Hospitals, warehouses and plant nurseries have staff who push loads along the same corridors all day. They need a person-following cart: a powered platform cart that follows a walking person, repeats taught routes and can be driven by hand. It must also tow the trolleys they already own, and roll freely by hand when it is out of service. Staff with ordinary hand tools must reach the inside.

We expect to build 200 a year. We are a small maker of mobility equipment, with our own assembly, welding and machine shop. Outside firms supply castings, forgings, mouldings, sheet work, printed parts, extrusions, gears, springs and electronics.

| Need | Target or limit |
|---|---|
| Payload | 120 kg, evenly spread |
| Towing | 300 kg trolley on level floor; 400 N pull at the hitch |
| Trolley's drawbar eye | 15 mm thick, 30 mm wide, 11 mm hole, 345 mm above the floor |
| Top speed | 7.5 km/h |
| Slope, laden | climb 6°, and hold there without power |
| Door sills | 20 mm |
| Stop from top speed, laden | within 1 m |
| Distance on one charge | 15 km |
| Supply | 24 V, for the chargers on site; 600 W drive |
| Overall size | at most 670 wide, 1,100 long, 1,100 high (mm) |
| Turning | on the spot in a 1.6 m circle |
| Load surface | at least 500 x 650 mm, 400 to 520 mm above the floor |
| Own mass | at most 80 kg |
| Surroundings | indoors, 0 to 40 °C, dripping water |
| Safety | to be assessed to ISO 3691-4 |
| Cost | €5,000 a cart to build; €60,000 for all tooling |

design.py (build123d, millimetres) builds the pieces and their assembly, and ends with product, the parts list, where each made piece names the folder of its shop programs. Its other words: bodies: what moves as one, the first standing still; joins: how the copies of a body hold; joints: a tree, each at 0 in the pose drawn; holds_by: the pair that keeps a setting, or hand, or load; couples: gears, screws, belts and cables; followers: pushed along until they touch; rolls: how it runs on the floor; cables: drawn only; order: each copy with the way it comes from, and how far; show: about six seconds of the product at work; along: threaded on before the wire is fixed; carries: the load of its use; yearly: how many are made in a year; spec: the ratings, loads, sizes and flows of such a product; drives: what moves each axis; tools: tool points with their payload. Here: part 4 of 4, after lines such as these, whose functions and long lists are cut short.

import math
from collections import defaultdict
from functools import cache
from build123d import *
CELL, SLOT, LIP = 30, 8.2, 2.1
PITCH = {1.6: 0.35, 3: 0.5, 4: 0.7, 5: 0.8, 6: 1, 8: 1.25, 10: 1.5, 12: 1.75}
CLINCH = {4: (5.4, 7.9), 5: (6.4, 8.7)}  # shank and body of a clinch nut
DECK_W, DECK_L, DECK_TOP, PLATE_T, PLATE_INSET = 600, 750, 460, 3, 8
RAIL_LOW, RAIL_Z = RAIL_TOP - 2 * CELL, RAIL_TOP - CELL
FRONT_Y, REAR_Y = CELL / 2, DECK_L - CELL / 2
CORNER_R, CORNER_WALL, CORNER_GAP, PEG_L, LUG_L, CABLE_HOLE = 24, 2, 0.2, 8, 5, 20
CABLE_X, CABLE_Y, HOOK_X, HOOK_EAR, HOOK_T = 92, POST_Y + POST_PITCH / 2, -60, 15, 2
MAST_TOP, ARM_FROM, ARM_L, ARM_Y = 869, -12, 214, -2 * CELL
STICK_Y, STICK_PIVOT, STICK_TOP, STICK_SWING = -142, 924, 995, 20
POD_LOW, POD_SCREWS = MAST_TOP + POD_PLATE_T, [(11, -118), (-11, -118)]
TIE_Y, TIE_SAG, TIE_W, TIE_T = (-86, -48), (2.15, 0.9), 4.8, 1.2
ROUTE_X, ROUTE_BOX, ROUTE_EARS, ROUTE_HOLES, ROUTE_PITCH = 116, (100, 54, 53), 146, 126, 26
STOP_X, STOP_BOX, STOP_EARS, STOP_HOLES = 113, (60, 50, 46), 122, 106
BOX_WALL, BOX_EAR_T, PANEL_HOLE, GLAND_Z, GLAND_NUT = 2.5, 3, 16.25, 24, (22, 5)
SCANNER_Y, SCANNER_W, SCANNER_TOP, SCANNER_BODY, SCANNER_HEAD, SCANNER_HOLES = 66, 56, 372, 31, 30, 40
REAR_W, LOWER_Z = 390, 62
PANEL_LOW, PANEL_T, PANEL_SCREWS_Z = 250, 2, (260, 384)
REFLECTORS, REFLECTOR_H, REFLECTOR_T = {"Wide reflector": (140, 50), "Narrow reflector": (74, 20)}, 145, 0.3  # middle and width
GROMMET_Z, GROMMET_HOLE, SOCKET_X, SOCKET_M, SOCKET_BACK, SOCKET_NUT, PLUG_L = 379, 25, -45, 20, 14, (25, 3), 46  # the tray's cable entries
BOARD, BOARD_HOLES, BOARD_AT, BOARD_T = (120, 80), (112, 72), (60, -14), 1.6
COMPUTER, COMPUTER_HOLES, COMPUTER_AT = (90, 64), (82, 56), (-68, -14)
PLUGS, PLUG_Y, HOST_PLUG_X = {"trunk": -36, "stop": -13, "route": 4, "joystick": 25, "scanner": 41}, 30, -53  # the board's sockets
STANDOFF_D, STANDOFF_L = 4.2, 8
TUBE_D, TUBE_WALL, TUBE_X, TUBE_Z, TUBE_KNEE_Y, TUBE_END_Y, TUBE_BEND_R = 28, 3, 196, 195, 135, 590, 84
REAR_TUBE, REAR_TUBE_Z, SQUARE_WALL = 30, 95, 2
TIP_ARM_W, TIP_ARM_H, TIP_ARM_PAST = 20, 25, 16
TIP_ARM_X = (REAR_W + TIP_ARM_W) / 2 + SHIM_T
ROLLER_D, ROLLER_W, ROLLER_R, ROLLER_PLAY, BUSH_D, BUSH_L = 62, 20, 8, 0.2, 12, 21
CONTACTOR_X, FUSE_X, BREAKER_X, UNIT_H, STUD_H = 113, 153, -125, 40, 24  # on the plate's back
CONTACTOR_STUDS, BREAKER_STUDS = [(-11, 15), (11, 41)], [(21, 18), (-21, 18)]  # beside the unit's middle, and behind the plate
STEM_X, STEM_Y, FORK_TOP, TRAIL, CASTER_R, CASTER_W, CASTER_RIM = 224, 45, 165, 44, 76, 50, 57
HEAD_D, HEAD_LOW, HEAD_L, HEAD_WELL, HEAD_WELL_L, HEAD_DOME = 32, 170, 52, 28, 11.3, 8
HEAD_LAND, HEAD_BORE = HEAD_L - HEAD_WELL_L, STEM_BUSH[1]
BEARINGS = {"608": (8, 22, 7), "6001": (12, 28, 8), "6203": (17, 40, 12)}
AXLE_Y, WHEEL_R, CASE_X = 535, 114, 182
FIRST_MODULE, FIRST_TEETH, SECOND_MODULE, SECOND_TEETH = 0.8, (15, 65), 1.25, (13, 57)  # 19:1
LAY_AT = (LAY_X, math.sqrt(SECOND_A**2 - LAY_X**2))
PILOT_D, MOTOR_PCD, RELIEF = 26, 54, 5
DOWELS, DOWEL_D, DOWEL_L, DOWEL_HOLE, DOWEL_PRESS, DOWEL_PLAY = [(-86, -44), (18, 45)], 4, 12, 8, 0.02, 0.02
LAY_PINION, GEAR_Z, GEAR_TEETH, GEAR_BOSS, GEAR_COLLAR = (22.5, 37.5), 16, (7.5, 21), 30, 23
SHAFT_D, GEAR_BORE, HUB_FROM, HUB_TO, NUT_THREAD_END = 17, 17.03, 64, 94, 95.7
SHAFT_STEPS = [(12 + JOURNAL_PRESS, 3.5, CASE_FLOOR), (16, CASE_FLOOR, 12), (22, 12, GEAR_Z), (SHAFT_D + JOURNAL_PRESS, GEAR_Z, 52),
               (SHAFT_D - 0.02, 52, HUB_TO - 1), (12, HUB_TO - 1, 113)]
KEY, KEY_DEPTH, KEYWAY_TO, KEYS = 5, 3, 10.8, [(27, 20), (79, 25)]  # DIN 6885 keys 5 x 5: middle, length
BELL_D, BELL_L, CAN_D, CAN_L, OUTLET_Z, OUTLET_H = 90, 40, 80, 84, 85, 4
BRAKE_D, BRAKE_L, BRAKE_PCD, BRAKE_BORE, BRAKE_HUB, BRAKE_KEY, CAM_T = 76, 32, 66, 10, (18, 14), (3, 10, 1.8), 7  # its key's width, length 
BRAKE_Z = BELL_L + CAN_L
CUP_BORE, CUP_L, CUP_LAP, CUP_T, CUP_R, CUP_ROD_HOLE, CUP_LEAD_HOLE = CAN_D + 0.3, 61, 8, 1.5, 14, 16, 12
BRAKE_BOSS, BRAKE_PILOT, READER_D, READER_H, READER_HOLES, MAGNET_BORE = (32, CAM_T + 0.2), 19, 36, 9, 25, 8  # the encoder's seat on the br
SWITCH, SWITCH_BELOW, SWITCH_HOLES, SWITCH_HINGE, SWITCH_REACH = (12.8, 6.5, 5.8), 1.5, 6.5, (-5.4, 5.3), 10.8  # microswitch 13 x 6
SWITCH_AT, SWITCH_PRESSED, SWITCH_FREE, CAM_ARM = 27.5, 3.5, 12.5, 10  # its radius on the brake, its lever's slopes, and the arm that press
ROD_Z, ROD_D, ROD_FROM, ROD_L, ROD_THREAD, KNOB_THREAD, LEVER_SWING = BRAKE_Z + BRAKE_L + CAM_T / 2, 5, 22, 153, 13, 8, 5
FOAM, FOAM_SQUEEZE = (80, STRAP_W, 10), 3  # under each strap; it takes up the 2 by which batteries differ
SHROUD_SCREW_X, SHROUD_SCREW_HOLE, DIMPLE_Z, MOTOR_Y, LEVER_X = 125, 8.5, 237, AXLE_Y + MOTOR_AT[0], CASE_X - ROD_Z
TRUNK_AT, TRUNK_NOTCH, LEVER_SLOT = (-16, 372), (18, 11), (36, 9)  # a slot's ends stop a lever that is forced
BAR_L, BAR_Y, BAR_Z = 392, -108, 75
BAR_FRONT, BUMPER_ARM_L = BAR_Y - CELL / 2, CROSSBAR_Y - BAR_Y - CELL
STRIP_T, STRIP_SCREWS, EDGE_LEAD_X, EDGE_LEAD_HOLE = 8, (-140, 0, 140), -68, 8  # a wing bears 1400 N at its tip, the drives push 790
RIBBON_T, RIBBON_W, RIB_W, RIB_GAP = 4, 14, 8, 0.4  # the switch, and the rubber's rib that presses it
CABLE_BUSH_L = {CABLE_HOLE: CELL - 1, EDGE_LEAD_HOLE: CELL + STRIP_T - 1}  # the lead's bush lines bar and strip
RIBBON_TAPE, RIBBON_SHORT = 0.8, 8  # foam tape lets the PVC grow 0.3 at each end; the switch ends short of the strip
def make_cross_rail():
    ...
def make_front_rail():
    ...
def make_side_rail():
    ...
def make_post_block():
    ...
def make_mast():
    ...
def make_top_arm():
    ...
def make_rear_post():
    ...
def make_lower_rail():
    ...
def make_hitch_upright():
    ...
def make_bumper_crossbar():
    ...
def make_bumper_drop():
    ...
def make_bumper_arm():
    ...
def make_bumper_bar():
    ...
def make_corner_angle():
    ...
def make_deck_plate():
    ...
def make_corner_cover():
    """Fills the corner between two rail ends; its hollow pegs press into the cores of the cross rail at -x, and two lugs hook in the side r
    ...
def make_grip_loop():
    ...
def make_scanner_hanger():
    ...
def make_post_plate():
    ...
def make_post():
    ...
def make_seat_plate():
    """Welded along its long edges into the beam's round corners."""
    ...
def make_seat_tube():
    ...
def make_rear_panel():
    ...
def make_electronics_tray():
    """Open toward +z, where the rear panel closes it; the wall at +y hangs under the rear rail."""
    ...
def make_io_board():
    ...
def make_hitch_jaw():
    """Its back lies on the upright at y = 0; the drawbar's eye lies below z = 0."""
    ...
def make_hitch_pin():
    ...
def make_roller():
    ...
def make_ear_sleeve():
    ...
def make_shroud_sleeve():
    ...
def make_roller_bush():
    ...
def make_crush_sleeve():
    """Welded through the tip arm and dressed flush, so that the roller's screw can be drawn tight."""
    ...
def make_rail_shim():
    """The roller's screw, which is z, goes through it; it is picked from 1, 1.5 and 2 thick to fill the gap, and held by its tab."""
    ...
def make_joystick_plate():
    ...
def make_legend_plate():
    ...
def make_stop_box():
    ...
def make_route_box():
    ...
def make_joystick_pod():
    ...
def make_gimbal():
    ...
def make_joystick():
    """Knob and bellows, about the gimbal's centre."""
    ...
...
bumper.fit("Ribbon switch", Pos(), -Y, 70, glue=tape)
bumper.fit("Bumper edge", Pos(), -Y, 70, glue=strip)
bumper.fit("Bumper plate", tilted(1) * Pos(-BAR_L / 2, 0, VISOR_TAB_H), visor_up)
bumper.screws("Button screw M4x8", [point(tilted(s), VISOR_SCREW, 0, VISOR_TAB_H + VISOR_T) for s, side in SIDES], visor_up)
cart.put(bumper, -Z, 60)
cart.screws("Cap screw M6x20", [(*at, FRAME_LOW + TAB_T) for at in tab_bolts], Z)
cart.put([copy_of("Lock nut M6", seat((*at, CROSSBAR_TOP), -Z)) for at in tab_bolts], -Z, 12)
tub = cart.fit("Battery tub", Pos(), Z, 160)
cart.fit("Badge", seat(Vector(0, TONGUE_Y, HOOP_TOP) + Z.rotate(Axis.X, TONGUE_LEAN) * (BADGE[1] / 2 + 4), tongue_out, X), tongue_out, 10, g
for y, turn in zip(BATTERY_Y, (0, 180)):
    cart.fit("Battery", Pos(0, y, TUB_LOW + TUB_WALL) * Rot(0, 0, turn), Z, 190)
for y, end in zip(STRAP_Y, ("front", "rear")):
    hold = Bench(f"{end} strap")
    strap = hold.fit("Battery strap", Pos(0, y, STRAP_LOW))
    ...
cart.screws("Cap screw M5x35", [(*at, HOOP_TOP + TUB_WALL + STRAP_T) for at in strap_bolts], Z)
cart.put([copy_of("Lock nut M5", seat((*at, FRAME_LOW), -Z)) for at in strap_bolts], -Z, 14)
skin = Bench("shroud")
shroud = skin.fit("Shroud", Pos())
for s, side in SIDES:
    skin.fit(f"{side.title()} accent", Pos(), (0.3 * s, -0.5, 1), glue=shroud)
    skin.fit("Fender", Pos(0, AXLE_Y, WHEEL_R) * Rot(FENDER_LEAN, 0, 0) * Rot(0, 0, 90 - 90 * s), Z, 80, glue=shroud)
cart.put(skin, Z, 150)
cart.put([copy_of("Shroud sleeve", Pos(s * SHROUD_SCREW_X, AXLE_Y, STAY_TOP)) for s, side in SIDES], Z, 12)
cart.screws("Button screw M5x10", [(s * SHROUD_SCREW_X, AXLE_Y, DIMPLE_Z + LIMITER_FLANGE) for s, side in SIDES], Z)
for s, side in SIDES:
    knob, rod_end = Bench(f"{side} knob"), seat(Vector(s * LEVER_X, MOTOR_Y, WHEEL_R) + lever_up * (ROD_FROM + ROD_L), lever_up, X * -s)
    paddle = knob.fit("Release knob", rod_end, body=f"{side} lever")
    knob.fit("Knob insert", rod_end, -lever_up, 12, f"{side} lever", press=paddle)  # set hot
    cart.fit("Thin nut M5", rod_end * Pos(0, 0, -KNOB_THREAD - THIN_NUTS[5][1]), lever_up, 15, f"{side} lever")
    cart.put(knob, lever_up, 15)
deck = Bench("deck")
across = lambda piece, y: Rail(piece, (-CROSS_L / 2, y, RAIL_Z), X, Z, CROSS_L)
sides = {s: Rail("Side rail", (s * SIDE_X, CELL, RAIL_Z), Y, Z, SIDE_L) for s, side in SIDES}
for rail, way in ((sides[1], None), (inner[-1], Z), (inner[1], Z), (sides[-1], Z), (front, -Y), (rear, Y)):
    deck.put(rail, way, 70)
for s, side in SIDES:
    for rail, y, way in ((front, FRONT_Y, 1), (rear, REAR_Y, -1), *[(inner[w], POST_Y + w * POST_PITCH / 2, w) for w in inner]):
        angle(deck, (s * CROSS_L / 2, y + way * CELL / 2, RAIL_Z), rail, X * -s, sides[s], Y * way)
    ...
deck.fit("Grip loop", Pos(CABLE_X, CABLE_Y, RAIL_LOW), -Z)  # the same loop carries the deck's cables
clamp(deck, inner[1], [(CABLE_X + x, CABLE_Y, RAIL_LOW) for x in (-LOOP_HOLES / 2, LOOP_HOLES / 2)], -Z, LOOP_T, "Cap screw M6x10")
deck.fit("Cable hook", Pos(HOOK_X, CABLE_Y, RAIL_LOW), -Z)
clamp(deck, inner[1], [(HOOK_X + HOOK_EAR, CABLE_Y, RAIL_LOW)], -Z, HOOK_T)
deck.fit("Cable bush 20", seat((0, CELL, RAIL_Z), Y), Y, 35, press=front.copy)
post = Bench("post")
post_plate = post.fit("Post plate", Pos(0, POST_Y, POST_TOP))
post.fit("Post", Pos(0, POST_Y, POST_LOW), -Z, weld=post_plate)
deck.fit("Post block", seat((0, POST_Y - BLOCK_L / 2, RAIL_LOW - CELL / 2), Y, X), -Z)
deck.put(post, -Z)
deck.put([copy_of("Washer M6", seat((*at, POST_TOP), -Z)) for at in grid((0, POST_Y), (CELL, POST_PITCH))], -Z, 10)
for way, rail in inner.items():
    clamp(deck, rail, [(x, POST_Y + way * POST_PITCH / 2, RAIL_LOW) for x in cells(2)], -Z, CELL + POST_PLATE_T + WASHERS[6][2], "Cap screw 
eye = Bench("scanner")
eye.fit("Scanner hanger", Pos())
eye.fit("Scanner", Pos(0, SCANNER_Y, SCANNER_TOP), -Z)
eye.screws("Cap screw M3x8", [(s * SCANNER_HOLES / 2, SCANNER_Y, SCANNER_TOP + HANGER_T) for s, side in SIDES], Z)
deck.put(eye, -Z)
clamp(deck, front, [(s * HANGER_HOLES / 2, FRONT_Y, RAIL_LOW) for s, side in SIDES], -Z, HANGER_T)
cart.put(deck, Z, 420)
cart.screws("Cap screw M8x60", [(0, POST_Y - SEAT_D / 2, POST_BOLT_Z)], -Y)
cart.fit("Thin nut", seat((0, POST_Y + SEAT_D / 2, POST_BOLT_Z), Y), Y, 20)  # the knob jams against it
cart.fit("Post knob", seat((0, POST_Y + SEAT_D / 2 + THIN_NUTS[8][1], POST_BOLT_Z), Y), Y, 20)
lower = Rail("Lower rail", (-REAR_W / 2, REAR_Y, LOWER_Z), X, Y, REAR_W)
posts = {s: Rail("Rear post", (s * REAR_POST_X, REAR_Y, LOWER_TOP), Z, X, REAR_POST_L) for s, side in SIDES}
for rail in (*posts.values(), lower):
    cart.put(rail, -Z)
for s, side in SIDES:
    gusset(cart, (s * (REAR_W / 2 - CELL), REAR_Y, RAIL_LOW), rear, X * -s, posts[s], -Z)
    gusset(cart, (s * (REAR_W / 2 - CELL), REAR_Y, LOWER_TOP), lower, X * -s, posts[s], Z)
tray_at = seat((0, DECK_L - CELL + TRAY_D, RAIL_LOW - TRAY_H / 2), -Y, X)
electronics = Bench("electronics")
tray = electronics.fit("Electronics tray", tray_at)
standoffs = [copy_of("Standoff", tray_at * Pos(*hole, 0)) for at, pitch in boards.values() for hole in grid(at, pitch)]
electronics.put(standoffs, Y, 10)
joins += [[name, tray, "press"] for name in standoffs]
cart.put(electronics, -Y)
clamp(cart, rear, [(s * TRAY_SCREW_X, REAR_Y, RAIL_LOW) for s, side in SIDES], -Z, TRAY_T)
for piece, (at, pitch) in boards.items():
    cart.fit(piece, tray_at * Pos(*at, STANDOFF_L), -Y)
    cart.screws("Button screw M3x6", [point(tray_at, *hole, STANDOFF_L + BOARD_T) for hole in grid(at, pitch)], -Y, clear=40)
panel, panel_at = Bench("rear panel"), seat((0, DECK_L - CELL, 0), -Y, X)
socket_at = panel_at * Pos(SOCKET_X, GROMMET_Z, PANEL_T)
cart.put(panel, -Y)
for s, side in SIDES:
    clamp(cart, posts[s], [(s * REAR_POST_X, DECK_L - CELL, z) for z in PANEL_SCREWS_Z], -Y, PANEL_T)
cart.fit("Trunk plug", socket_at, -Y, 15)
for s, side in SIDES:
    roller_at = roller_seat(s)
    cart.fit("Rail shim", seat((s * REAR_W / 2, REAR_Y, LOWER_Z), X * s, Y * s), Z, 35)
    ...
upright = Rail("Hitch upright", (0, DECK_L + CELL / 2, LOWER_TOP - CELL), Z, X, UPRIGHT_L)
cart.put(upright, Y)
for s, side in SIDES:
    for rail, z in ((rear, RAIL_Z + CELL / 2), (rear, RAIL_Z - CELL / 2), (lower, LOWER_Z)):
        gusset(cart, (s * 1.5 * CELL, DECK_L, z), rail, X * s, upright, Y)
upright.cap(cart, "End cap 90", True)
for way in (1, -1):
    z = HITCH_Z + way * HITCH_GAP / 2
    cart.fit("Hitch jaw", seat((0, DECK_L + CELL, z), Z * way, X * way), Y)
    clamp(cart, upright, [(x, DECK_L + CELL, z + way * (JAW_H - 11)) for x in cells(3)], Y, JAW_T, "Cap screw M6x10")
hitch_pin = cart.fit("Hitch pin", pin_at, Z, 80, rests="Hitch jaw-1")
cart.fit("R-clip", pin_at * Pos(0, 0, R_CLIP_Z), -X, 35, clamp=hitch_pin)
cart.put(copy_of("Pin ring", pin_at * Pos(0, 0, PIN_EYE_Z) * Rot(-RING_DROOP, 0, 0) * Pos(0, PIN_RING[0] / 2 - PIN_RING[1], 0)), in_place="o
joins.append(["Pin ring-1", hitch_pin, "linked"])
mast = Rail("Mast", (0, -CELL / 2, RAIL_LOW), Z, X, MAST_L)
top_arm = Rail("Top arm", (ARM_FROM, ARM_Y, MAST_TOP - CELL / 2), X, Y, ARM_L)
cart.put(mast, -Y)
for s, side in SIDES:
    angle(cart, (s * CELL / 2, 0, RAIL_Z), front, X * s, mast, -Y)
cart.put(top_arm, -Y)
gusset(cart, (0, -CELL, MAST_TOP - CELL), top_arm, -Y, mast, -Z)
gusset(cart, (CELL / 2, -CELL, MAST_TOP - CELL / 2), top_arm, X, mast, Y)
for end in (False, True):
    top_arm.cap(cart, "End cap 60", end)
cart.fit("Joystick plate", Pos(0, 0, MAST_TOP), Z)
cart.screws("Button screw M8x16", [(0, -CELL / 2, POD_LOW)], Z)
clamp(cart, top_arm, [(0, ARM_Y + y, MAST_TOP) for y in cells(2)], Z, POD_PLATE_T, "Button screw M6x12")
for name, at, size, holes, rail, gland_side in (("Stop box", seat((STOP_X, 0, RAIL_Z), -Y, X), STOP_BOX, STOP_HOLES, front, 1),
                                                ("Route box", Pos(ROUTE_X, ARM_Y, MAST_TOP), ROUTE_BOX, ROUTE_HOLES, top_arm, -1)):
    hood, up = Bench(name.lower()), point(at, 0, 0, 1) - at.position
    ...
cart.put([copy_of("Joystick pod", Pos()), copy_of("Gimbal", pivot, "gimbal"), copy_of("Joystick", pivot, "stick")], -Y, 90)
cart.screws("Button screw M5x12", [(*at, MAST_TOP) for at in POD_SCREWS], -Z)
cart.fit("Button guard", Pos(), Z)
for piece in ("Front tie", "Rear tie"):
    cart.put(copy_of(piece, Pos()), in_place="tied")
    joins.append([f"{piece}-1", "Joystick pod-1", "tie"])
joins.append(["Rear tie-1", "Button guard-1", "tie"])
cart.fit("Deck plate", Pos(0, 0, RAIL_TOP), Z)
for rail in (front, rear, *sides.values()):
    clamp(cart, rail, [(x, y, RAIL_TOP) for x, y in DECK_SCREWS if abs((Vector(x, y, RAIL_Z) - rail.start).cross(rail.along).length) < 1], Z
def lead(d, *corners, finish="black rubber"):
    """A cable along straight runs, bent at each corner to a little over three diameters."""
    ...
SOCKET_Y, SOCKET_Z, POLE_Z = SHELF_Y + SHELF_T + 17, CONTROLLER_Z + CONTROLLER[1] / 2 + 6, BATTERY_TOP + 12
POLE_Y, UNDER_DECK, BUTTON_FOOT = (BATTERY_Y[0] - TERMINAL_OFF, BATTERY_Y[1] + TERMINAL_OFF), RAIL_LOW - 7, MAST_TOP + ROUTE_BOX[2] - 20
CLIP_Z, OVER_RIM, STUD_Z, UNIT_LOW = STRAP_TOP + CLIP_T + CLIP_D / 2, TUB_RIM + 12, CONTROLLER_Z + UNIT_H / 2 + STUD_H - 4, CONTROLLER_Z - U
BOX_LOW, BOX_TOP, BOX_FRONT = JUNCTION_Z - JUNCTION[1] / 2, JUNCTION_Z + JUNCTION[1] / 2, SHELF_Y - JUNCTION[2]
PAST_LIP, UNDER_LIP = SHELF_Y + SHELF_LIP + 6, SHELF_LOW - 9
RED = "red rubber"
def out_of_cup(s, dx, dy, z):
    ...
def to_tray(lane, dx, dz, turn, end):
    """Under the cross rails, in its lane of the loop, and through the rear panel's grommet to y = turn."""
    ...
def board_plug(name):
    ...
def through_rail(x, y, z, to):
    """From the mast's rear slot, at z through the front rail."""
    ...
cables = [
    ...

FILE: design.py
    lead(3, (FUSE_X, PAST_LIP, UNIT_LOW), (FUSE_X, PAST_LIP, UNDER_LIP), (125, 536, UNDER_LIP), (32, 536, UNDER_LIP), (32, 536, BOX_LOW), finish=RED),
    lead(3, (28, 533, BOX_TOP), (28, 533, 228), (20, SOCKET_Y - 5, 228), (20, SOCKET_Y - 5, SOCKET_Z)),
    # Contactor's coil and auxiliary contacts; the controller's logic, bus and brake outputs
    lead(5, (CONTACTOR_X, 575, UNIT_LOW), (CONTACTOR_X, 575, 86), (70, 538, 86), (8, 538, 86), (8, 538, BOX_LOW)),
    lead(6, (-12, SOCKET_Y, SOCKET_Z), (-12, SOCKET_Y, 233), (-12, 523, 233), (-12, 523, BOX_TOP)),
    # Two leads of 6 mm2 to each motor
    *[lead(5, (s * (CASE_X - OUTLET_Z + dx), MOTOR_Y, WHEEL_R + CAN_D / 2 + OUTLET_H), (s * (CASE_X - OUTLET_Z + dx), MOTOR_Y, 178), (s * (64 + dx), 520 + dx, 204), (s * (64 + dx), SOCKET_Y, 204),
           (s * (64 + dx), SOCKET_Y, SOCKET_Z), finish=colour) for s, side in SIDES for dx, colour in ((3, RED), (-3, "black rubber"))],
    # From each brake cover: brake coil, release switch and encoder
    *[lead(3, *out_of_cup(s, 2, 0, 62), (s * 26, 524, 62), (s * 26, 524, BOX_LOW)) for s, side in SIDES],
    *[lead(3, point(switch_at[s], 0, -SWITCH_BELOW - 3.5, -s), (s * 18, MOTOR_Y + 22, 135), (s * 19.5, MOTOR_Y + 26, 120), (s * 19.5, MOTOR_Y + 26, 100), *out_of_cup(s, -1, 1.7, 62), (s * 20, 524, 62), (s * 20, 524, BOX_LOW))
      for s, side in SIDES],
    *[lead(3, (s * 14, MOTOR_Y - 1.7, WHEEL_R - READER_D / 2), *out_of_cup(s, -1, -1.7, 58.5), (s * 55.5, 528, 58.5), (s * 55.5, 528, 198), (s * 55.5, 556, 198), (s * 40, SOCKET_Y, 198),
           (s * 40, SOCKET_Y, SOCKET_Z)) for s, side in SIDES],
    # Bumper switch, along the right of the tub
    lead(4, (EDGE_LEAD_X, BAR_FRONT - STRIP_T - RIBBON_TAPE, BAR_Z), (EDGE_LEAD_X, -70, BAR_Z), (EDGE_LEAD_X, 0, 80), (-72, 54, 126), (-124, 54, 160),
         (-124, 380, 162), (-110, 430, 170), (-60, 480, 176), (-30, 498, 181), (-30, BOX_FRONT, 181)),
    # Trunk, 2 x 1 + 2 x 0.5 + 7 x 0.25 mm2: up the post to its plug; and the loom from its socket to the board
    lead(8, (-31, BOX_FRONT, 202), (-33, 495, 203), (-52, 405, 226), (*TRUNK_AT, 226), (*TRUNK_AT, 342), (HOOK_X, 378, 370), (HOOK_X, 405, RAIL_LOW - 14), (HOOK_X, 470, RAIL_LOW - 14),
         (SOCKET_X, 620, GROMMET_Z), point(socket_at, 0, 0, PLUG_L)),
    lead(5, point(socket_at, 3, -4, -PANEL_T - SOCKET_BACK), (-30, 742, 366), (4, 742, 366), board_plug("trunk")),
    # Charging, 3 x 1 mm2: from the pod to the back of the trunk's socket
    lead(6, (0, -24, 924), (0, -3.3, 900), (0, -3.3, 860), (0, -5.8, 820), *through_rail(0, -5.8, RAIL_Z - 5, 50), (10, 120, 400), *to_tray(-12, -4, 3.5, 740, point(socket_at, 8, 2, 2 - PANEL_T - SOCKET_BACK))),
    # Scanner's data and supply, stop button, route buttons, joystick and computer
    lead(5, (-18, SCANNER_Y + SCANNER_W / 2, 364), (-18, 120, 364), *to_tray(-19, -5, -4, 734, point(tray_at, COMPUTER_AT[0] + 17, COMPUTER_AT[1] + 32, 14))),
    lead(3, (18, SCANNER_Y + SCANNER_W / 2, 364), (18, 120, 364), *to_tray(-6, 0, -7, 743, board_plug("scanner"))),
    lead(5, (STOP_X + 8, -GLAND_Z, RAIL_Z), (188, -GLAND_Z, RAIL_Z), (186, -GLAND_Z, UNDER_DECK + 1), (160, 12, UNDER_DECK + 1), *to_tray(12, 5, -4, 735, board_plug("stop"))),
    lead(4, (ROUTE_X - ROUTE_PITCH, ARM_Y, BUTTON_FOOT), (ROUTE_X - ROUTE_PITCH - 16, ARM_Y, MAST_TOP + GLAND_Z), (22, ARM_Y, MAST_TOP + GLAND_Z), (5.3, -4.3, MAST_TOP + GLAND_Z),
         *through_rail(5.3, -4.3, RAIL_Z - 2, 50), (30, 120, RAIL_Z - 2), *to_tray(5, 6.5, 2, 732, board_plug("route"))),
    *[lead(1.5, (x + 2, y, BUTTON_FOOT), (x + 2, y, BUTTON_FOOT - 10), (x + ROUTE_PITCH - 2, y, BUTTON_FOOT - 10), (x + ROUTE_PITCH - 2, y, BUTTON_FOOT), finish=colour)
      for x in (ROUTE_X - ROUTE_PITCH, ROUTE_X) for y, colour in ((ARM_Y - 4, RED), (ARM_Y + 4, "black rubber"))],
    lead(4, (-5.3, -28, 921), (-5.3, -4.3, 896), *through_rail(-5.3, -4.3, RAIL_Z - 2, 60), (20, 120, RAIL_Z - 2), *to_tray(-1, 3, 6, 734, board_plug("joystick"))),
    lead(4, point(tray_at, BOARD_AT[0] + HOST_PLUG_X, COMPUTER_AT[1], 15), point(tray_at, COMPUTER_AT[0] + 45, COMPUTER_AT[1], 13), finish="grey plastic"),
]


def copies(piece, shape):
    return [Part(shape.wrapped.Moved(at.wrapped)) for at in places[piece]]


if __name__ == "__main__":
    assembly = Compound(children=[
        *copies("Front rail", make_front_rail()),  # Front rail
        *copies("Cross rail", make_cross_rail()),  # Cross rail
        *copies("Side rail", make_side_rail()),  # Side rail
        *copies("Post block", make_post_block()),  # Post block
        *copies("Mast", make_mast()),  # Mast
        *copies("Top arm", make_top_arm()),  # Top arm
        *copies("Rear post", make_rear_post()),  # Rear post
        *copies("Lower rail", make_lower_rail()),  # Lower rail
        *copies("Hitch upright", make_hitch_upright()),  # Hitch upright
        *copies("Bumper crossbar", make_bumper_crossbar()),  # Bumper crossbar
        *copies("Bumper drop", make_bumper_drop()),  # Bumper drop
        *copies("Bumper arm", make_bumper_arm()),  # Bumper arm
        *copies("Bumper bar", make_bumper_bar()),  # Bumper bar
        *copies("Corner angle", make_corner_angle()),  # Corner angle
        *copies("Deck plate", make_deck_plate()),  # Deck plate
        *copies("Corner cover", make_corner_cover()),  # Corner cover
        *copies("Grip loop", make_grip_loop()),  # Grip loop
        *copies("Scanner hanger", make_scanner_hanger()),  # Scanner hanger
        *copies("Post plate", make_post_plate()),  # Post plate
        *copies("Post", make_post()),  # Post
        *copies("Seat plate", make_seat_plate()),  # Seat plate
        *copies("Seat tube", make_seat_tube()),  # Seat tube
        *copies("Rear panel", make_rear_panel()),  # Rear panel
        *copies("Electronics tray", make_electronics_tray()),  # Electronics tray
        *copies("IO board", make_io_board()),  # IO board
        *copies("Hitch jaw", make_hitch_jaw()),  # Hitch jaw
        *copies("Hitch pin", make_hitch_pin()),  # Hitch pin
        *copies("Roller", make_roller()),  # Roller
        *copies("Roller bush", make_roller_bush()),  # Roller bush
        *copies("Ear sleeve", make_ear_sleeve()),  # Ear sleeve
        *copies("Shroud sleeve", make_shroud_sleeve()),  # Shroud sleeve
        *copies("Crush sleeve", make_crush_sleeve()),  # Crush sleeve
        *copies("Rail shim", make_rail_shim()),  # Rail shim
        *copies("Joystick plate", make_joystick_plate()),  # Joystick plate
        *copies("Stop box", make_stop_box()),  # Stop box
        *copies("Route box", make_route_box()),  # Route box
        *copies("Legend plate", make_legend_plate()),  # Legend plate
        *copies("Button guard", make_button_guard()),  # Button guard
        *copies("Side tube", make_side_tube()),  # Side tube
        *copies("Hoop", make_hoop()),  # Hoop
        *copies("Cross beam", make_cross_beam()),  # Cross beam
        *copies("Rear tube", make_rear_tube()),  # Rear tube
        *copies("Tip arm", make_tip_arm()),  # Tip arm
        *copies("Head tube", make_head_tube()),  # Head tube
        *copies("Frame tab", make_frame_tab()),  # Frame tab
        *copies("Motor mount", make_motor_mount()),  # Motor mount
        *copies("Controller plate", make_controller_plate()),  # Controller plate
        *copies("Fork", make_fork()),  # Fork
        *copies("Dust shield", make_dust_shield()),  # Dust shield
        *copies("Stem sleeve", make_stem_sleeve()),  # Stem sleeve
        *copies("Axle spacer", make_axle_spacer()),  # Axle spacer
        *copies("Axle sleeve", make_axle_sleeve()),  # Axle sleeve
        *copies("Bumper carrier", make_bumper_carrier()),  # Bumper carrier
        *copies("Bumper plate", make_bumper_plate()),  # Bumper plate
        *copies("Plate tab", make_plate_tab()),  # Plate tab
        *copies("Edge strip", make_edge_strip()),  # Edge strip
        *copies("Bumper edge", make_bumper_edge()),  # Bumper edge
        *copies("Gear case", make_gear_case()),  # Gear case
        *copies("Gear cover", make_gear_cover()),  # Gear cover
        *copies("Motor pinion", make_motor_pinion()),  # Motor pinion
        *copies("First wheel", make_first_wheel()),  # First wheel
        *copies("Lay shaft", make_lay_shaft()),  # Lay shaft
        *copies("Output gear", make_output_gear()),  # Output gear
        *copies("Output shaft", make_output_shaft()),  # Output shaft
        *copies("Seal sleeve", make_seal_sleeve()),  # Seal sleeve
        *copies("Wheel hub", make_wheel_hub()),  # Wheel hub
        *copies("Hub flange", make_hub_flange()),  # Hub flange
        *copies("Rim ring", make_rim_ring()),  # Rim ring
        *copies("Hub cap", make_hub_cap()),  # Hub cap
        *copies("Brake cover", make_brake_cover()),  # Brake cover
        *copies("Release rod", make_release_rod()),  # Release rod
        *copies("Release knob", make_release_knob()),  # Release knob
        *copies("Battery tub", make_battery_tub()),  # Battery tub
        *copies("Badge", make_badge()),  # Badge
        *copies("Battery strap", make_battery_strap()),  # Battery strap
        *copies("Shroud", make_shroud()),  # Shroud
        *copies("Left accent", make_left_accent()),  # Left accent
        *copies("Right accent", make_right_accent()),  # Right accent
        *copies("Fender", make_fender()),  # Fender
        *copies("Joystick pod", make_joystick_pod()),  # Joystick pod
        *copies("Gimbal", make_gimbal()),  # Gimbal
        *copies("Joystick", make_joystick()),  # Joystick
        *copies("Slot nut", make_slot_nut()),  # Slot nut
        *copies("Gusset", make_gusset()),  # Gusset
        *copies("Gland", make_gland()),  # Gland
        *copies("Gland nut", make_flat_nut(16, *GLAND_NUT)),  # Gland nut
        *copies("Grommet 25", make_grommet(GROMMET_HOLE)),  # Grommet 25
        *copies("Grommet 12", make_grommet(CUP_LEAD_HOLE)),  # Grommet 12
        *copies("Cable clip", make_cable_clip()),  # Cable clip
        *copies("Cable hook", make_cable_hook()),  # Cable hook
        *copies("Cable bush 20", make_cable_bush(CABLE_HOLE)),  # Cable bush 20
        *copies("Cable bush 8", make_cable_bush(EDGE_LEAD_HOLE)),  # Cable bush 8
        *copies("Stem bolt", make_stem_bolt()),  # Stem bolt
        *copies("Stem bush", make_stem_bush()),  # Stem bush
        *copies("R-clip", make_r_clip()),  # R-clip
        *copies("Pin ring", make_pin_ring()),  # Pin ring
        *copies("Dowel", make_dowel()),  # Dowel
        *copies("Shaft seal", make_shaft_seal()),  # Shaft seal
        *copies("Drive tyre", make_drive_tyre()),  # Drive tyre
        *copies("Caster tyre", make_caster_tyre()),  # Caster tyre
        *copies("Caster hub", make_caster_hub()),  # Caster hub
        *copies("Motor bell", make_motor_bell()),  # Motor bell
        *copies("Motor can", make_motor_can()),  # Motor can
        *copies("Armature", make_armature()),  # Armature
        *copies("Brake body", make_brake_body()),  # Brake body

        *copies("Brake disc", make_brake_disc()),  # Brake disc
        *copies("Brake cam", make_brake_cam()),  # Brake cam
        *copies("Release switch", make_release_switch()),  # Release switch
        *copies("Switch lever", make_switch_lever()),  # Switch lever
        *copies("Encoder magnet", make_encoder_magnet()),  # Encoder magnet
        *copies("Encoder reader", make_encoder_reader()),  # Encoder reader
        *copies("Battery", make_battery()),  # Battery
        *copies("Breaker", make_breaker()),  # Breaker
        *copies("Contactor", make_eared_unit(40, 56, CONTACTOR_STUDS)),  # Contactor
        *copies("Fuse holder", make_eared_unit(20, 24)),  # Fuse holder
        *copies("Junction box", make_junction_box()),  # Junction box
        *copies("Trunk socket", make_trunk_socket()),  # Trunk socket
        *copies("Trunk plug", make_trunk_plug()),  # Trunk plug
        *copies("Socket nut", make_ring(SOCKET_M, *SOCKET_NUT)),  # Socket nut
        *copies("Computer", make_computer()),  # Computer
        *copies("Scanner", make_scanner()),  # Scanner
        *copies("Stop head", make_stop_head()),  # Stop head
        *copies("Route button", make_route_button()),  # Route button
        *copies("Ribbon switch", make_ribbon_switch()),  # Ribbon switch
        *copies("Ribbon tape", make_ribbon_tape()),  # Ribbon tape
        *copies("Shroud pad", make_foam(*PAD)),  # Shroud pad
        *copies("Strap foam", make_foam(*FOAM)),  # Strap foam
        *copies("Wide reflector", make_reflector(REFLECTORS["Wide reflector"][1])),  # Wide reflector
        *copies("Narrow reflector", make_reflector(REFLECTORS["Narrow reflector"][1])),  # Narrow reflector
        *copies("Motor controller", make_controller()),  # Motor controller
        *copies("Stop button", make_stop_body()),  # Stop button
        *copies("Post knob", make_ball_knob()),  # Post knob
        *copies("Front tie", make_pod_tie(TIE_Y[0])),  # Front tie
        *copies("Rear tie", make_pod_tie(TIE_Y[1])),  # Rear tie
        *copies("End cap 30", make_end_cap(1)),  # End cap 30
        *copies("End cap 60", make_end_cap(2)),  # End cap 60
        *copies("End cap 90", make_end_cap(3)),  # End cap 90
        *copies("Tube plug", make_round_plug(TUBE_D, TUBE_D - 2 * TUBE_WALL, 3, 11)),  # Tube plug
        *copies("Square plug", make_box_plug(REAR_TUBE, REAR_TUBE, 13)),  # Square plug
        *copies("Arm plug", make_box_plug(TIP_ARM_W, TIP_ARM_H, 9)),  # Arm plug
        *copies("Head cap", make_round_plug(HEAD_D + 1, HEAD_WELL, HEAD_DOME, 7)),  # Head cap
        *copies("Gear key", make_key(KEY, KEYS[0][1])),  # Gear key
        *copies("Wheel key", make_key(KEY, KEYS[1][1])),  # Wheel key
        *copies("Brake key", make_key(*BRAKE_KEY[:2])),  # Brake key
        *copies("Standoff", make_ring(3, STANDOFF_D, STANDOFF_L)),  # Standoff
        *copies("Knob insert", make_insert()),  # Knob insert
        *copies("Button nut", make_ring(16, 20, 4)),  # Button nut
        *copies("Clinch nut M4", make_clinch_nut(4)),  # Clinch nut M4
        *copies("Clinch nut M5", make_clinch_nut(5)),  # Clinch nut M5
        *copies("Bearing 608 inner", make_bearing_ring("608", True)),  # Bearing 608 inner
        *copies("Bearing 608 outer", make_bearing_ring("608", False)),  # Bearing 608 outer
        *copies("Bearing 6001 inner", make_bearing_ring("6001", True)),  # Bearing 6001 inner
        *copies("Bearing 6001 outer", make_bearing_ring("6001", False)),  # Bearing 6001 outer
        *copies("Bearing 6203 inner", make_bearing_ring("6203", True)),  # Bearing 6203 inner
        *copies("Bearing 6203 outer", make_bearing_ring("6203", False)),  # Bearing 6203 outer
        *copies("Lock nut M5", make_lock_nut(5)),  # Lock nut M5
        *copies("Lock nut M6", make_lock_nut(6)),  # Lock nut M6
        *copies("Lock nut M8", make_lock_nut(8)),  # Lock nut M8
        *copies("Lock nut M10", make_lock_nut(10)),  # Lock nut M10
        *copies("Lock nut M12", make_lock_nut(12)),  # Lock nut M12
        *copies("Thin nut", make_flat_nut(8, *THIN_NUTS[8])),  # Thin nut
        *copies("Thin nut M5", make_flat_nut(5, *THIN_NUTS[5])),  # Thin nut M5
        *copies("Washer M6", make_ring(*WASHERS[6])),  # Washer M6
        *copies("Washer M8", make_ring(*WASHERS[8])),  # Washer M8
        *copies("Washer M10", make_ring(*WASHERS[10])),  # Washer M10
        *copies("Washer M12", make_ring(*WASHERS[12])),  # Washer M12
        *copies("Button screw M3x6", make_screw("Button", 3, 6)),  # Button screw M3x6
        *copies("Button screw M3x16", make_screw("Button", 3, 16)),  # Button screw M3x16
        *copies("Button screw M4x6", make_screw("Button", 4, 6)),  # Button screw M4x6
        *copies("Button screw M4x8", make_screw("Button", 4, 8)),  # Button screw M4x8
        *copies("Button screw M5x10", make_screw("Button", 5, 10)),  # Button screw M5x10
        *copies("Button screw M5x12", make_screw("Button", 5, 12)),  # Button screw M5x12
        *copies("Button screw M6x10", make_screw("Button", 6, 10)),  # Button screw M6x10
        *copies("Button screw M6x12", make_screw("Button", 6, 12)),  # Button screw M6x12
        *copies("Button screw M8x16", make_screw("Button", 8, 16)),  # Button screw M8x16
        *copies("Cap screw M1.6x10", make_screw("Cap", 1.6, 10)),  # Cap screw M1.6x10
        *copies("Cap screw M3x8", make_screw("Cap", 3, 8)),  # Cap screw M3x8
        *copies("Cap screw M4x40", make_screw("Cap", 4, 40)),  # Cap screw M4x40
        *copies("Cap screw M5x20", make_screw("Cap", 5, 20)),  # Cap screw M5x20
        *copies("Cap screw M5x35", make_screw("Cap", 5, 35)),  # Cap screw M5x35
        *copies("Cap screw M6x10", make_screw("Cap", 6, 10)),  # Cap screw M6x10
        *copies("Cap screw M6x12", make_screw("Cap", 6, 12)),  # Cap screw M6x12
        *copies("Cap screw M6x14", make_screw("Cap", 6, 14)),  # Cap screw M6x14
        *copies("Cap screw M6x16", make_screw("Cap", 6, 16)),  # Cap screw M6x16
        *copies("Cap screw M6x20", make_screw("Cap", 6, 20)),  # Cap screw M6x20
        *copies("Cap screw M6x45", make_screw("Cap", 6, 45)),  # Cap screw M6x45
        *copies("Cap screw M8x60", make_screw("Cap", 8, 60)),  # Cap screw M8x60
        *copies("Cap screw M8x80", make_screw("Cap", 8, 80)),  # Cap screw M8x80
        *copies("Countersunk screw M5x16", make_screw("Countersunk", 5, 16)),  # Countersunk screw M5x16
        *copies("Countersunk screw M6x16", make_screw("Countersunk", 6, 16)),  # Countersunk screw M6x16
    ])


def made(material, finish, *names, **more):
    return {name: {"folder": name.lower().replace(" ", "_"), "material": material, "finish": finish, **more} for name in names}


def bought(name, material, finish, grams, threads=(), **more):
    return {"bought": name, "material": material, "finish": finish, "grams": grams, **({"threads": list(threads)} if threads else {}), **more}


def thread(d, start, end, male=False, pitch=None):
    return {"male": male, "d": d, "pitch": pitch or PITCH[d], "from": list(start), "to": list(end)}


MOTOR = "brushed DC motor 24 V 300 W, 3450 rpm, 80 mm can"
BRAKE = "spring-applied brake 2 N m, 24 V, bore 10, 76 x 32, with hand release and seats for encoder and switch"
ENCODER = "magnetic shaft encoder 5 V, 256 steps, with centring spigot"
RELEASE_SWITCH = "subminiature microswitch 13 x 6 with lever, 30 V 2 A"
CONNECTOR = "circular connector M20, 12 poles, 10 A, keyed, with screw lock"
JOYSTICK = "wheelchair joystick module 5 V, spring centred, two channels an axis, with power key, charging socket with inhibit pin, and brass inserts"
STOP = "emergency stop button 16 mm, 40 mm head, twist release, 2 NC"
CASTER = "solid caster wheel 6 x 2 inch"
STANDARDS = {"Cap": "ISO4762", "Button": "ISO7380", "Countersunk": "ISO10642"}
# These clamp less than their diameter, and are ordered with a dry patch on the thread, which leaves ABS unharmed
PATCHED = ("Button screw M3x6", "Button screw M4x8", "Button screw M5x12", "Button screw M6x10", "Button screw M8x16", "Cap screw M6x10")
PATCH = " with nylon locking patch DIN 267-28"
WELDED, BLACK = "mild steel S235", "black paint"

product = {
    "name": "Person-following cart",
    "yearly": 200,
    "pieces": {
        **made("aluminium 6063-T6", "#d4d5da anodised aluminium", "Front rail", "Cross rail", "Side rail", "Post block", "Mast", "Top arm", "Rear post", "Lower rail", "Hitch upright",
               "Bumper crossbar", "Bumper drop", "Bumper arm", "Bumper bar", "Corner angle"),
        **made("aluminium 5052-H32", "#2b2b2d paint", "Deck plate"),
        **made("aluminium 5052-H32", "#e4e4e6 paint", "Rear panel", "Electronics tray", "Badge", "Legend plate"),
        **made("aluminium 5052-H32", "aluminium", "Bumper plate"),
        **made("stainless steel 304", "stainless steel", "Grip loop", "Scanner hanger", "Joystick plate", "Hitch jaw", "Rail shim"),
        **made("structural steel S355", BLACK, "Fork", "Edge strip", "Side tube"),
        **made("structural steel S355", "zinc steel", "Bumper carrier"),
        **made(WELDED, BLACK, "Seat plate", "Seat tube", "Hoop", "Cross beam", "Rear tube", "Tip arm", "Crush sleeve", "Head tube", "Frame tab", "Motor mount", "Controller plate", "Plate tab"),
        **made(WELDED, "zinc steel", "Post", "Post plate", "Battery strap", "Rim ring"),
        **made("free-cutting steel 11SMnPb30", "zinc steel", "Roller bush", "Axle spacer", "Axle sleeve"),
        **made("steel C45", "zinc steel", "Hub flange"),
        **made("stainless steel 303", "stainless steel", "Hitch pin", "Dust shield", "Stem sleeve"),
        **made("alloy steel 42CrMo4", "zinc steel", "Release rod", threads=[thread(ROD_D, (0, 0, 0), (0, 0, ROD_THREAD), True), thread(ROD_D, (0, 0, ROD_L), (0, 0, ROD_L - ROD_THREAD), True)]),
        **made("case-hardening steel 16MnCr5", "steel", "Motor pinion", "First wheel", "Lay shaft", "Output gear"),
        **made("alloy steel 42CrMo4", "steel", "Output shaft", threads=[thread(12, (0, 0, SHAFT_STEPS[-1][2]), (0, 0, NUT_THREAD_END), True)]),
        **made("stainless steel 420", "stainless steel", "Seal sleeve"),
        **made("aluminium 6061-T6", "#8d8d8d paint", "Gear case", "Gear cover"),
        **made("aluminium A356", "#eceef4 paint", "Wheel hub"),
        **made("aluminium 3003-H14", BLACK, "Brake cover"),
        **made("acetal (POM)", "black plastic", "Roller"),
        **made("ABS", "#1b1b1c plastic", "Shroud", "Battery tub"),
        **made("resin", "#b4b4b6 paint", "Left accent", "Right accent"),
        **made("ABS", "#b4b4b6 paint", "Fender"),
        **made("ABS", "#ececec plastic", "Corner cover", "Stop box", "Route box"),
        **made("acetal (POM)", "#eceef4 plastic", "Hub cap"),
        **made("ASA", "#202020 plastic", "Button guard"),
        **made("ASA", "#d81e1e plastic", "Release knob"),
        **made("rubber EPDM", "black rubber", "Bumper edge"),
        **made("FR4", "green", "IO board"),
        **made("free-cutting steel 11SMnPb30", "zinc steel", "Ear sleeve", "Shroud sleeve"),
        # Screws in metal that have no patch or lock nut go in with medium thread locker; the order has no step for it
        **{name: {"bought": f"{STANDARDS[name.split()[0]]} {name.split()[-1]}" + PATCH * (name in PATCHED), "finish": "zinc steel"} for name in places if " screw M" in name},
        **{f"Lock nut M{d}": {"bought": f"ISO7040 M{d}"} for d in LOCK_NUTS},
        **{f"Washer M{d}": {"bought": f"ISO7089 M{d}"} for d in WASHERS},
        **{f"Clinch nut M{d}": {"bought": f"CLINCH M{d}"} for d in CLINCH},
        **{f"Bearing {size} {ring}": {"bought": f"BEARING {size}"} for size in BEARINGS for ring in ("inner", "outer")},  # sealed both sides (2RS)
        **{f"End cap {n * CELL}": bought(f"profile end cap 30 x {n * CELL} with ribbed pegs", "PA6", "#dedee2 plastic", 3 * n) for n in (1, 2, 3)},
        **{name: bought("cable tie 4.8 x 250, nylon, 220 N", "PA6", "black plastic", 1, flexible=True) for name in ("Front tie", "Rear tie")},
        **{name: bought(f"self-adhesive retro-reflective tape {width} x {REFLECTOR_H}", "PVC", "#c9cbd2 plastic", round(width / 18, 1), flexible=True) for name, (_, width) in REFLECTORS.items()},
        "Thin nut": {"bought": "ISO4035 M8"},
        "Thin nut M5": {"bought": "ISO4035 M5"},
        "Knob insert": {"bought": f"INSERT M{ROD_D}x{KNOB_THREAD}"},
        "Standoff": {"bought": f"STANDOFF M3x{STANDOFF_L}"},
        "Gland": {"bought": "GLAND M16", "finish": "#dcdad2 plastic"},
        "Gland nut": bought("lock nut M16 x 1.5 for cable glands", "PA6", "#dcdad2 plastic", 1.5, [thread(16, (0, 0, 0), (0, 0, GLAND_NUT[1]), pitch=1.5)]),
        "Dowel": {"bought": f"ISO2338 {DOWEL_D}x{DOWEL_L}"},
        "Slot nut": bought("slot nut with sprung ball for profile 30, slot 8, M6, steel", "mild steel", "zinc steel", 6.5, [thread(6, (0, 0, 1), (0, 0, -4.8))]),
        "Gusset": bought("die-cast corner bracket 28 x 28 x 20 for profile 30", "aluminium A380", "aluminium", 14),
        **{f"Grommet {hole}": bought(f"rubber grommet for a {hole} mm hole, {hole} x {inner}, {t} mm panel", "rubber", "black rubber", grams)
           for (hole, (inner, _, t)), grams in zip(GROMMETS.items(), (3, 0.9))},
        "Cable clip": bought("nylon P-clip 8 mm, 10 wide, M4, black", "PA6", "black plastic", 0.8),
        "Cable hook": bought("nylon cable hook, M6, for cables to 10 mm", "PA6", "black plastic", 1.8),
        **{f"Cable bush {d}": bought(f"ribbed nylon cable bush {d} x {d - 2} x {length}", "PA6", "black plastic", d / 10) for d, length in CABLE_BUSH_L.items()},
        "Tube plug": bought("round tube plug 28 x 3, ribbed", "HDPE", "black plastic", 3),
        "Square plug": bought("tube end plug or cap, plug for tube 30 x 30 x 1-2.5", "HDPE", "black plastic", 4.9),
        "Arm plug": bought("flat tube plug 25 x 20 x 2, ribbed", "HDPE", "black plastic", 2.6),
        "Head cap": bought("domed tube plug for a 28 mm bore, ribbed", "HDPE", "black plastic", 5),
        "Stem bolt": bought("shoulder screw 12 x 50, M10, ISO 7379, 12.9", "alloy steel 12.9", "blackened steel", 66.8, [thread(STEM_M, (0, 0, -STEM_NECK[1]), (0, 0, -STEM_THREAD), True)]),
        "Stem bush": bought("flanged composite bush 16 x 18 x 12, flange 24", "mild steel", "steel", 6.3),
        "R-clip": bought("R-clip 2 mm, for 8 to 10 mm pin, DIN11024, stainless A2", "spring steel", "stainless steel", 2.39, flexible=True),
        "Pin ring": bought("split ring 25 x 1.6, stainless", "stainless steel 304", "stainless steel", 1.2),
        "Post knob": bought("ball knob DIN 319 C32, M8, black", "bakelite", "black plastic", 22.5, [thread(8, (0, 0, 0), (0, 0, KNOB_DEPTH))]),
        "Gear key": bought("parallel key DIN6885 A 5 x 5 x 20, steel C45", "steel C45", "steel", 3.7),
        "Wheel key": bought("parallel key DIN6885 A 5 x 5 x 25, steel C45", "steel C45", "steel", 4.7),
        "Brake key": bought("parallel key DIN6885 A 3 x 3 x 10, steel C45", "steel C45", "steel", 0.66),
        "Shaft seal": bought("rotary shaft seal 22 x 35 x 7, type A, nbr", "rubber NBR", "black rubber", 9),
        "Drive tyre": bought("foam-filled tyre 9 x 2.75", "rubber", "#262626 rubber", 850),
        "Caster hub": bought(CASTER, "PA6-GF30", "#e6e9f0 plastic", 260),
        "Caster tyre": bought(CASTER, "rubber", "#262626 rubber", 300),
        "Motor bell": bought(MOTOR, "aluminium A380", "#8d8d8d paint", 330, [thread(5, (*at, 0), (*at, 11)) for at in polar(MOTOR_PCD / 2, 4, 45)]),
        "Motor can": bought(MOTOR, "mild steel", BLACK, 1050, [thread(4, (*at, BRAKE_Z), (*at, BRAKE_Z - 9)) for at in BRAKE_SCREWS]
                            + [thread(3, (s * CAN_D / 2, 0, CUP_Z + CUP_LAP / 2), (s * (CAN_D / 2 - 7), 0, CUP_Z + CUP_LAP / 2)) for s in (1, -1)]),
        "Armature": bought(MOTOR, "mild steel", "copper", 1100),
        "Brake body": bought(BRAKE, "mild steel S235", "zinc steel", 620, [thread(3, (*at, BRAKE_L + BRAKE_BOSS[1]), (*at, BRAKE_L + BRAKE_BOSS[1] - 9)) for at in READER_SCREWS]
                             + [thread(1.6, (*at, BRAKE_L), (*at, BRAKE_L - 5.5)) for at in SWITCH_SCREWS[1] + SWITCH_SCREWS[-1]]),
        "Brake disc": bought(BRAKE, "mild steel S235", "blackened steel", 53),
        "Brake cam": bought(BRAKE, "mild steel S235", "zinc steel", 32, [thread(ROD_D, (0, ROD_FROM + ROD_THREAD, CAM_T / 2), (0, ROD_FROM - 1, CAM_T / 2))]),
        "Encoder magnet": bought(ENCODER, "mild steel", "blackened steel", 3),
        "Encoder reader": bought(ENCODER, "PBT-GF30", "black plastic", 12),
        "Release switch": bought(RELEASE_SWITCH, "PBT-GF30", "black plastic", 0.7),
        "Switch lever": bought(RELEASE_SWITCH, "stainless steel 304", "stainless steel", 0.1),
        "Battery": bought("sealed lead-acid battery 12 V 34 Ah, size U1", "ABS", "#3a3c40 plastic", 10500),
        "Breaker": bought("thermal circuit breaker 24 V 100 A, with trip button and reset lever", "bakelite", "black plastic", 120),
        "Motor controller": bought("two-channel motor controller 24 V 2 x 50 A with RS-485, brake outputs, encoder inputs and a keyed 24 V 3 A output", "aluminium A380", "black paint", 520),
        "Contactor": bought("contactor 24 V 125 A, coil 6 W with suppressor, auxiliary contacts 1 NO + 1 NC", "PBT-GF30", "black plastic", 200),
        "Fuse holder": bought("blade fuse holder 32 V with 7.5 A fuse", "PA6", "black plastic", 18),
        "Junction box": bought("junction box 76 x 40 x 28 with spring terminals, 10 A", "PA6", "black plastic", 60),
        "Trunk socket": bought(CONNECTOR, "PA6", "black plastic", 12, [thread(SOCKET_M, (0, 0, -0.5), (0, 0, -8), True, 1), thread(SOCKET_M, (0, 0, 2.5), (0, 0, 12), True, 1)]),
        "Trunk plug": bought(CONNECTOR, "PA6", "black plastic", 20, [thread(SOCKET_M, (0, 0, 3), (0, 0, 12), pitch=1)]),
        "Socket nut": bought("ring nut M20 x 1", "PA6", "black plastic", 0.6, [thread(SOCKET_M, (0, 0, 0), (0, 0, SOCKET_NUT[1]), pitch=1)]),
        "Computer": bought("single-board computer 5 V 8 W, four cores, with gyro, 5 V serial port and heat sink", "FR4", "#1f6b3a plastic", 110),
        "Scanner": bought("laser scanner 24 V 3.6 W, 10 m range", "PC", "#121212 plastic", 130, [thread(3, (s * SCANNER_HOLES / 2, 0, 0), (s * SCANNER_HOLES / 2, 0, -8)) for s in (1, -1)]),
        "Joystick pod": bought(JOYSTICK, "PC-ABS", "#262626 plastic", 400, [thread(5, (*at, POD_LOW), (*at, POD_LOW + 10)) for at in POD_SCREWS]),
        "Gimbal": bought(JOYSTICK, "PA6", "#262626 plastic", 6),
        "Joystick": bought(JOYSTICK, "PA6", "#262626 plastic", 30),
        "Stop button": bought(STOP, "PA6", "#e8c820 plastic", 14, [thread(16, (0, 0, -0.5), (0, 0, -10), True, 1)]),
        "Stop head": bought(STOP, "PA6", "#e01410 plastic", 9),
        "Route button": bought("lit push button 16 mm, 24 V, 1 NO", "PA6", "#1c1c20 plastic", 8, [thread(16, (0, 0, -0.5), (0, 0, -10), True, 1)]),
        "Button nut": bought("ring nut M16 x 1", "PA6", "grey plastic", 1.5, [thread(16, (0, 0, 0), (0, 0, 4), pitch=1)]),
        "Ribbon switch": bought("ribbon switch 24 V with end resistor, 560 long", "PVC", "yellow plastic", 35),
        "Ribbon tape": bought(f"double-sided acrylic foam tape {RIBBON_W} x {RIBBON_TAPE}, 560 long", "foam", "grey foam", 4),
        "Shroud pad": bought("self-adhesive foam block 40 x 24 x 52 with hook-and-loop tape", "foam", "black foam", 5),
        "Strap foam": bought("self-adhesive foam strip 80 x 24 x 10", "foam", "black foam", 2.5),
    },
    "bodies": dict(bodies),
    "joins": joins,

    "joints": [
        *[joint for k, (s, side) in enumerate(SIDES, 1) for joint in (
            {"name": f"{side} wheel", "type": "hinge", "on": "frame", "moves": f"{side} wheel", "at": [s * (CASE_X + HUB_FROM), AXLE_Y, WHEEL_R], "axis": [1, 0, 0]},
            {"name": f"{side} lay shaft", "type": "hinge", "on": "frame", "moves": f"{side} lay shaft", "at": [s * (CASE_X + GEAR_Z), AXLE_Y + LAY_AT[0], WHEEL_R + s * LAY_AT[1]], "axis": [1, 0, 0]},
            {"name": f"{side} armature", "type": "hinge", "on": "frame", "moves": f"{side} armature", "at": [s * (CASE_X - BELL_L), MOTOR_Y, WHEEL_R], "axis": [1, 0, 0]},
            {"name": f"{side} lever", "type": "hinge", "on": "frame", "moves": f"{side} lever", "at": [s * LEVER_X, MOTOR_Y, WHEEL_R], "axis": [1, 0, 0], "range": [0, 2 * LEVER_SWING],
             "holds_by": [f"Brake cam-{k}", f"Brake body-{k}"]},
            {"name": f"{side} switch lever", "type": "hinge", "on": "frame", "moves": f"{side} switch lever", "at": [round(v, 3) for v in point(switch_at[s], *SWITCH_HINGE, 0)],
             "axis": [round(v) for v in point(switch_at[s], 0, 0, 1) - switch_at[s].position], "range": [0, SWITCH_FREE - SWITCH_PRESSED]},
            {"name": f"{side} swivel", "type": "hinge", "on": "frame", "moves": f"{side} fork", "at": [s * STEM_X, STEM_Y, HEAD_LOW + HEAD_LAND / 2], "axis": [0, 0, 1]},
            {"name": f"{side} caster wheel", "type": "hinge", "on": f"{side} fork", "moves": f"{side} caster wheel", "at": [s * STEM_X, STEM_Y + TRAIL, CASTER_R], "axis": [1, 0, 0]},
            {"name": f"{side} roller", "type": "hinge", "on": "frame", "moves": f"{side} roller", "at": [s * (TIP_ARM_X + (TIP_ARM_W + BUSH_L) / 2), REAR_Y, LOWER_Z], "axis": [1, 0, 0]})],
        # The module's own spring centres the stick when the hand lets go
        {"name": "stick drive", "type": "hinge", "on": "frame", "moves": "gimbal", "at": [0, STICK_Y, STICK_PIVOT], "axis": [1, 0, 0], "range": [-STICK_SWING, STICK_SWING], "holds_by": "hand"},
        {"name": "stick steer", "type": "hinge", "on": "gimbal", "moves": "stick", "at": [0, STICK_Y, STICK_PIVOT], "axis": [0, 1, 0], "range": [-STICK_SWING, STICK_SWING], "holds_by": "hand"},
        {"name": "stop button", "type": "slide", "on": "frame", "moves": "stop head", "at": [STOP_X, -STOP_BOX[2], RAIL_Z], "axis": [0, 1, 0], "range": [0, 4], "holds_by": ["Stop head-1", "Stop button-1"]},
    ],
    "couples": [couple for k, (s, side) in enumerate(SIDES, 1) for couple in (
        {"follows": f"{side} lay shaft", "drive": f"{side} wheel", "ratio": -SECOND_TEETH[1] / SECOND_TEETH[0], "between": [f"Lay shaft-{k}", f"Output gear-{k}"]},
        {"follows": f"{side} armature", "drive": f"{side} lay shaft", "ratio": -FIRST_TEETH[1] / FIRST_TEETH[0], "between": [f"Motor pinion-{k}", f"First wheel-{k}"]})],
    "followers": [{"joint": f"{side} switch lever", "between": [f"Switch lever-{k}", f"Brake cam-{k}"], "toward": 1} for k, (s, side) in enumerate(SIDES, 1)],
    # 0.83 N m x 19 x 0.95 at the wheel; 3 times that at the controller's 50 A; 1050 degrees a second are 7.5 km/h.
    # The two brakes hold 76 N m at the wheels; the laden cart on its 6 degree slope asks 22.
    "drives": [{"joint": f"{side} wheel", "by": [f"Motor can-{k}", f"Armature-{k}"], "rated": 15, "peak": 45, "speed": 1050, "brake": True} for k, (s, side) in enumerate(SIDES, 1)],
    "rolls": {"along": [0, -1, 0], "wheels": [pair for k, (s, side) in enumerate(SIDES, 1) for pair in ([f"{side} wheel", f"Drive tyre-{k}"], [f"{side} caster wheel", f"Caster tyre-{k}"])]},
    "tools": [{"on": "Deck plate-1", "at": [0, DECK_L / 2, DECK_TOP], "payload_kg": 120}],
    "carries": [{"on": ["Deck plate-1"], "newtons": 1180}],
    # Rails, from the two batteries in series; the 100 A breaker in their link isolates them all:
    #   24 V power, 100 A: battery plus - contactor - motor controller (red); battery minus - controller (black); 16 mm2.
    #   24 V standby, 7.5 A: the contactor's battery stud - fuse holder - junction box - the controller's logic; 1 mm2 or more; live with the contactor open.
    #   Charging, 5 A, behind the same fuse: the pod's socket - its own 3 x 1 mm2 cable - trunk socket - trunk (2 x 1 mm2) - junction box. The third core is the charger's inhibit.
    #   24 V control, 3 A: the controller's keyed output - junction box - trunk - IO board and its fuse. The pod's power key switches it.
    #   5 V, 2 A: step-down converter on the IO board, for its processor, the joystick and the computer. The controller feeds the encoders.
    # Motors (50 A peak): two 6 mm2 leads each to their channel. Encoders: one cable each to the controller. Board to controller: RS-485 in the trunk.
    # Stop chain, all in series: 24 V - stop button (NC) - the board's relay - trunk - left and right release switch - contactor's coil - the board's transistor.
    #   The relay drops without the processor if the bumper switch is pressed, if its lead breaks, or if the charger is plugged in.
    #   A brake that is released by hand opens its switch, so the cart cannot drive. The contactor's NC contact is read back at each start.
    # Brakes (0.6 A to open, then held at half voltage): from the controller's outputs through the junction box; their common return runs through
    #   the contactor's NO contact, so they close whenever it drops, whatever the rolling motors feed back.
    # The scanner is to keep the stopping distance: 0.8 m from full speed is planned on a dry floor, and a wet one takes over 1 m until the casters brake too.
    # The bumper is for what lies under its plane, at a crawl.
    # Scanner: 24 V from the IO board, and a data cable to the computer. Computer: grey cable to the IO board.
    # Joystick (two opposed channels an axis, 7 x 0.14 mm2) and route buttons: down the mast to the IO board. Bumper switch: to the junction box.
    "cables": cables,
    "order": [*[{"group": g.name, "steps": g.steps} for g in groups], *cart.steps],
    "show": [
        {"move": {"stick drive": STICK_SWING}, "seconds": 0.5},
        {"move": {"roll": 900}, "seconds": 2.2},
        {"move": {"stick drive": 0, "stick steer": STICK_SWING, "left swivel": 90, "right swivel": 90}, "seconds": 0.6},
        {"move": {"stick drive": -STICK_SWING, "stick steer": 0, "left swivel": 180, "right swivel": 180}, "seconds": 0.6},
        {"move": {"roll": 0}, "seconds": 2},
        {"move": {"stick drive": 0, "stop button": 4}, "seconds": 0.5},
    ],
    "spec": {"size": [DECK_W, 998, STICK_TOP], "grams": 65000, "volts": 24, "watts": 600,
             "loads": [{"on": "Hitch jaw-2", "newtons": 400, "way": [0, 1, 0]}, {"joint": "left wheel", "newton_metres": 45}, {"joint": "right wheel", "newton_metres": 45}]},
}
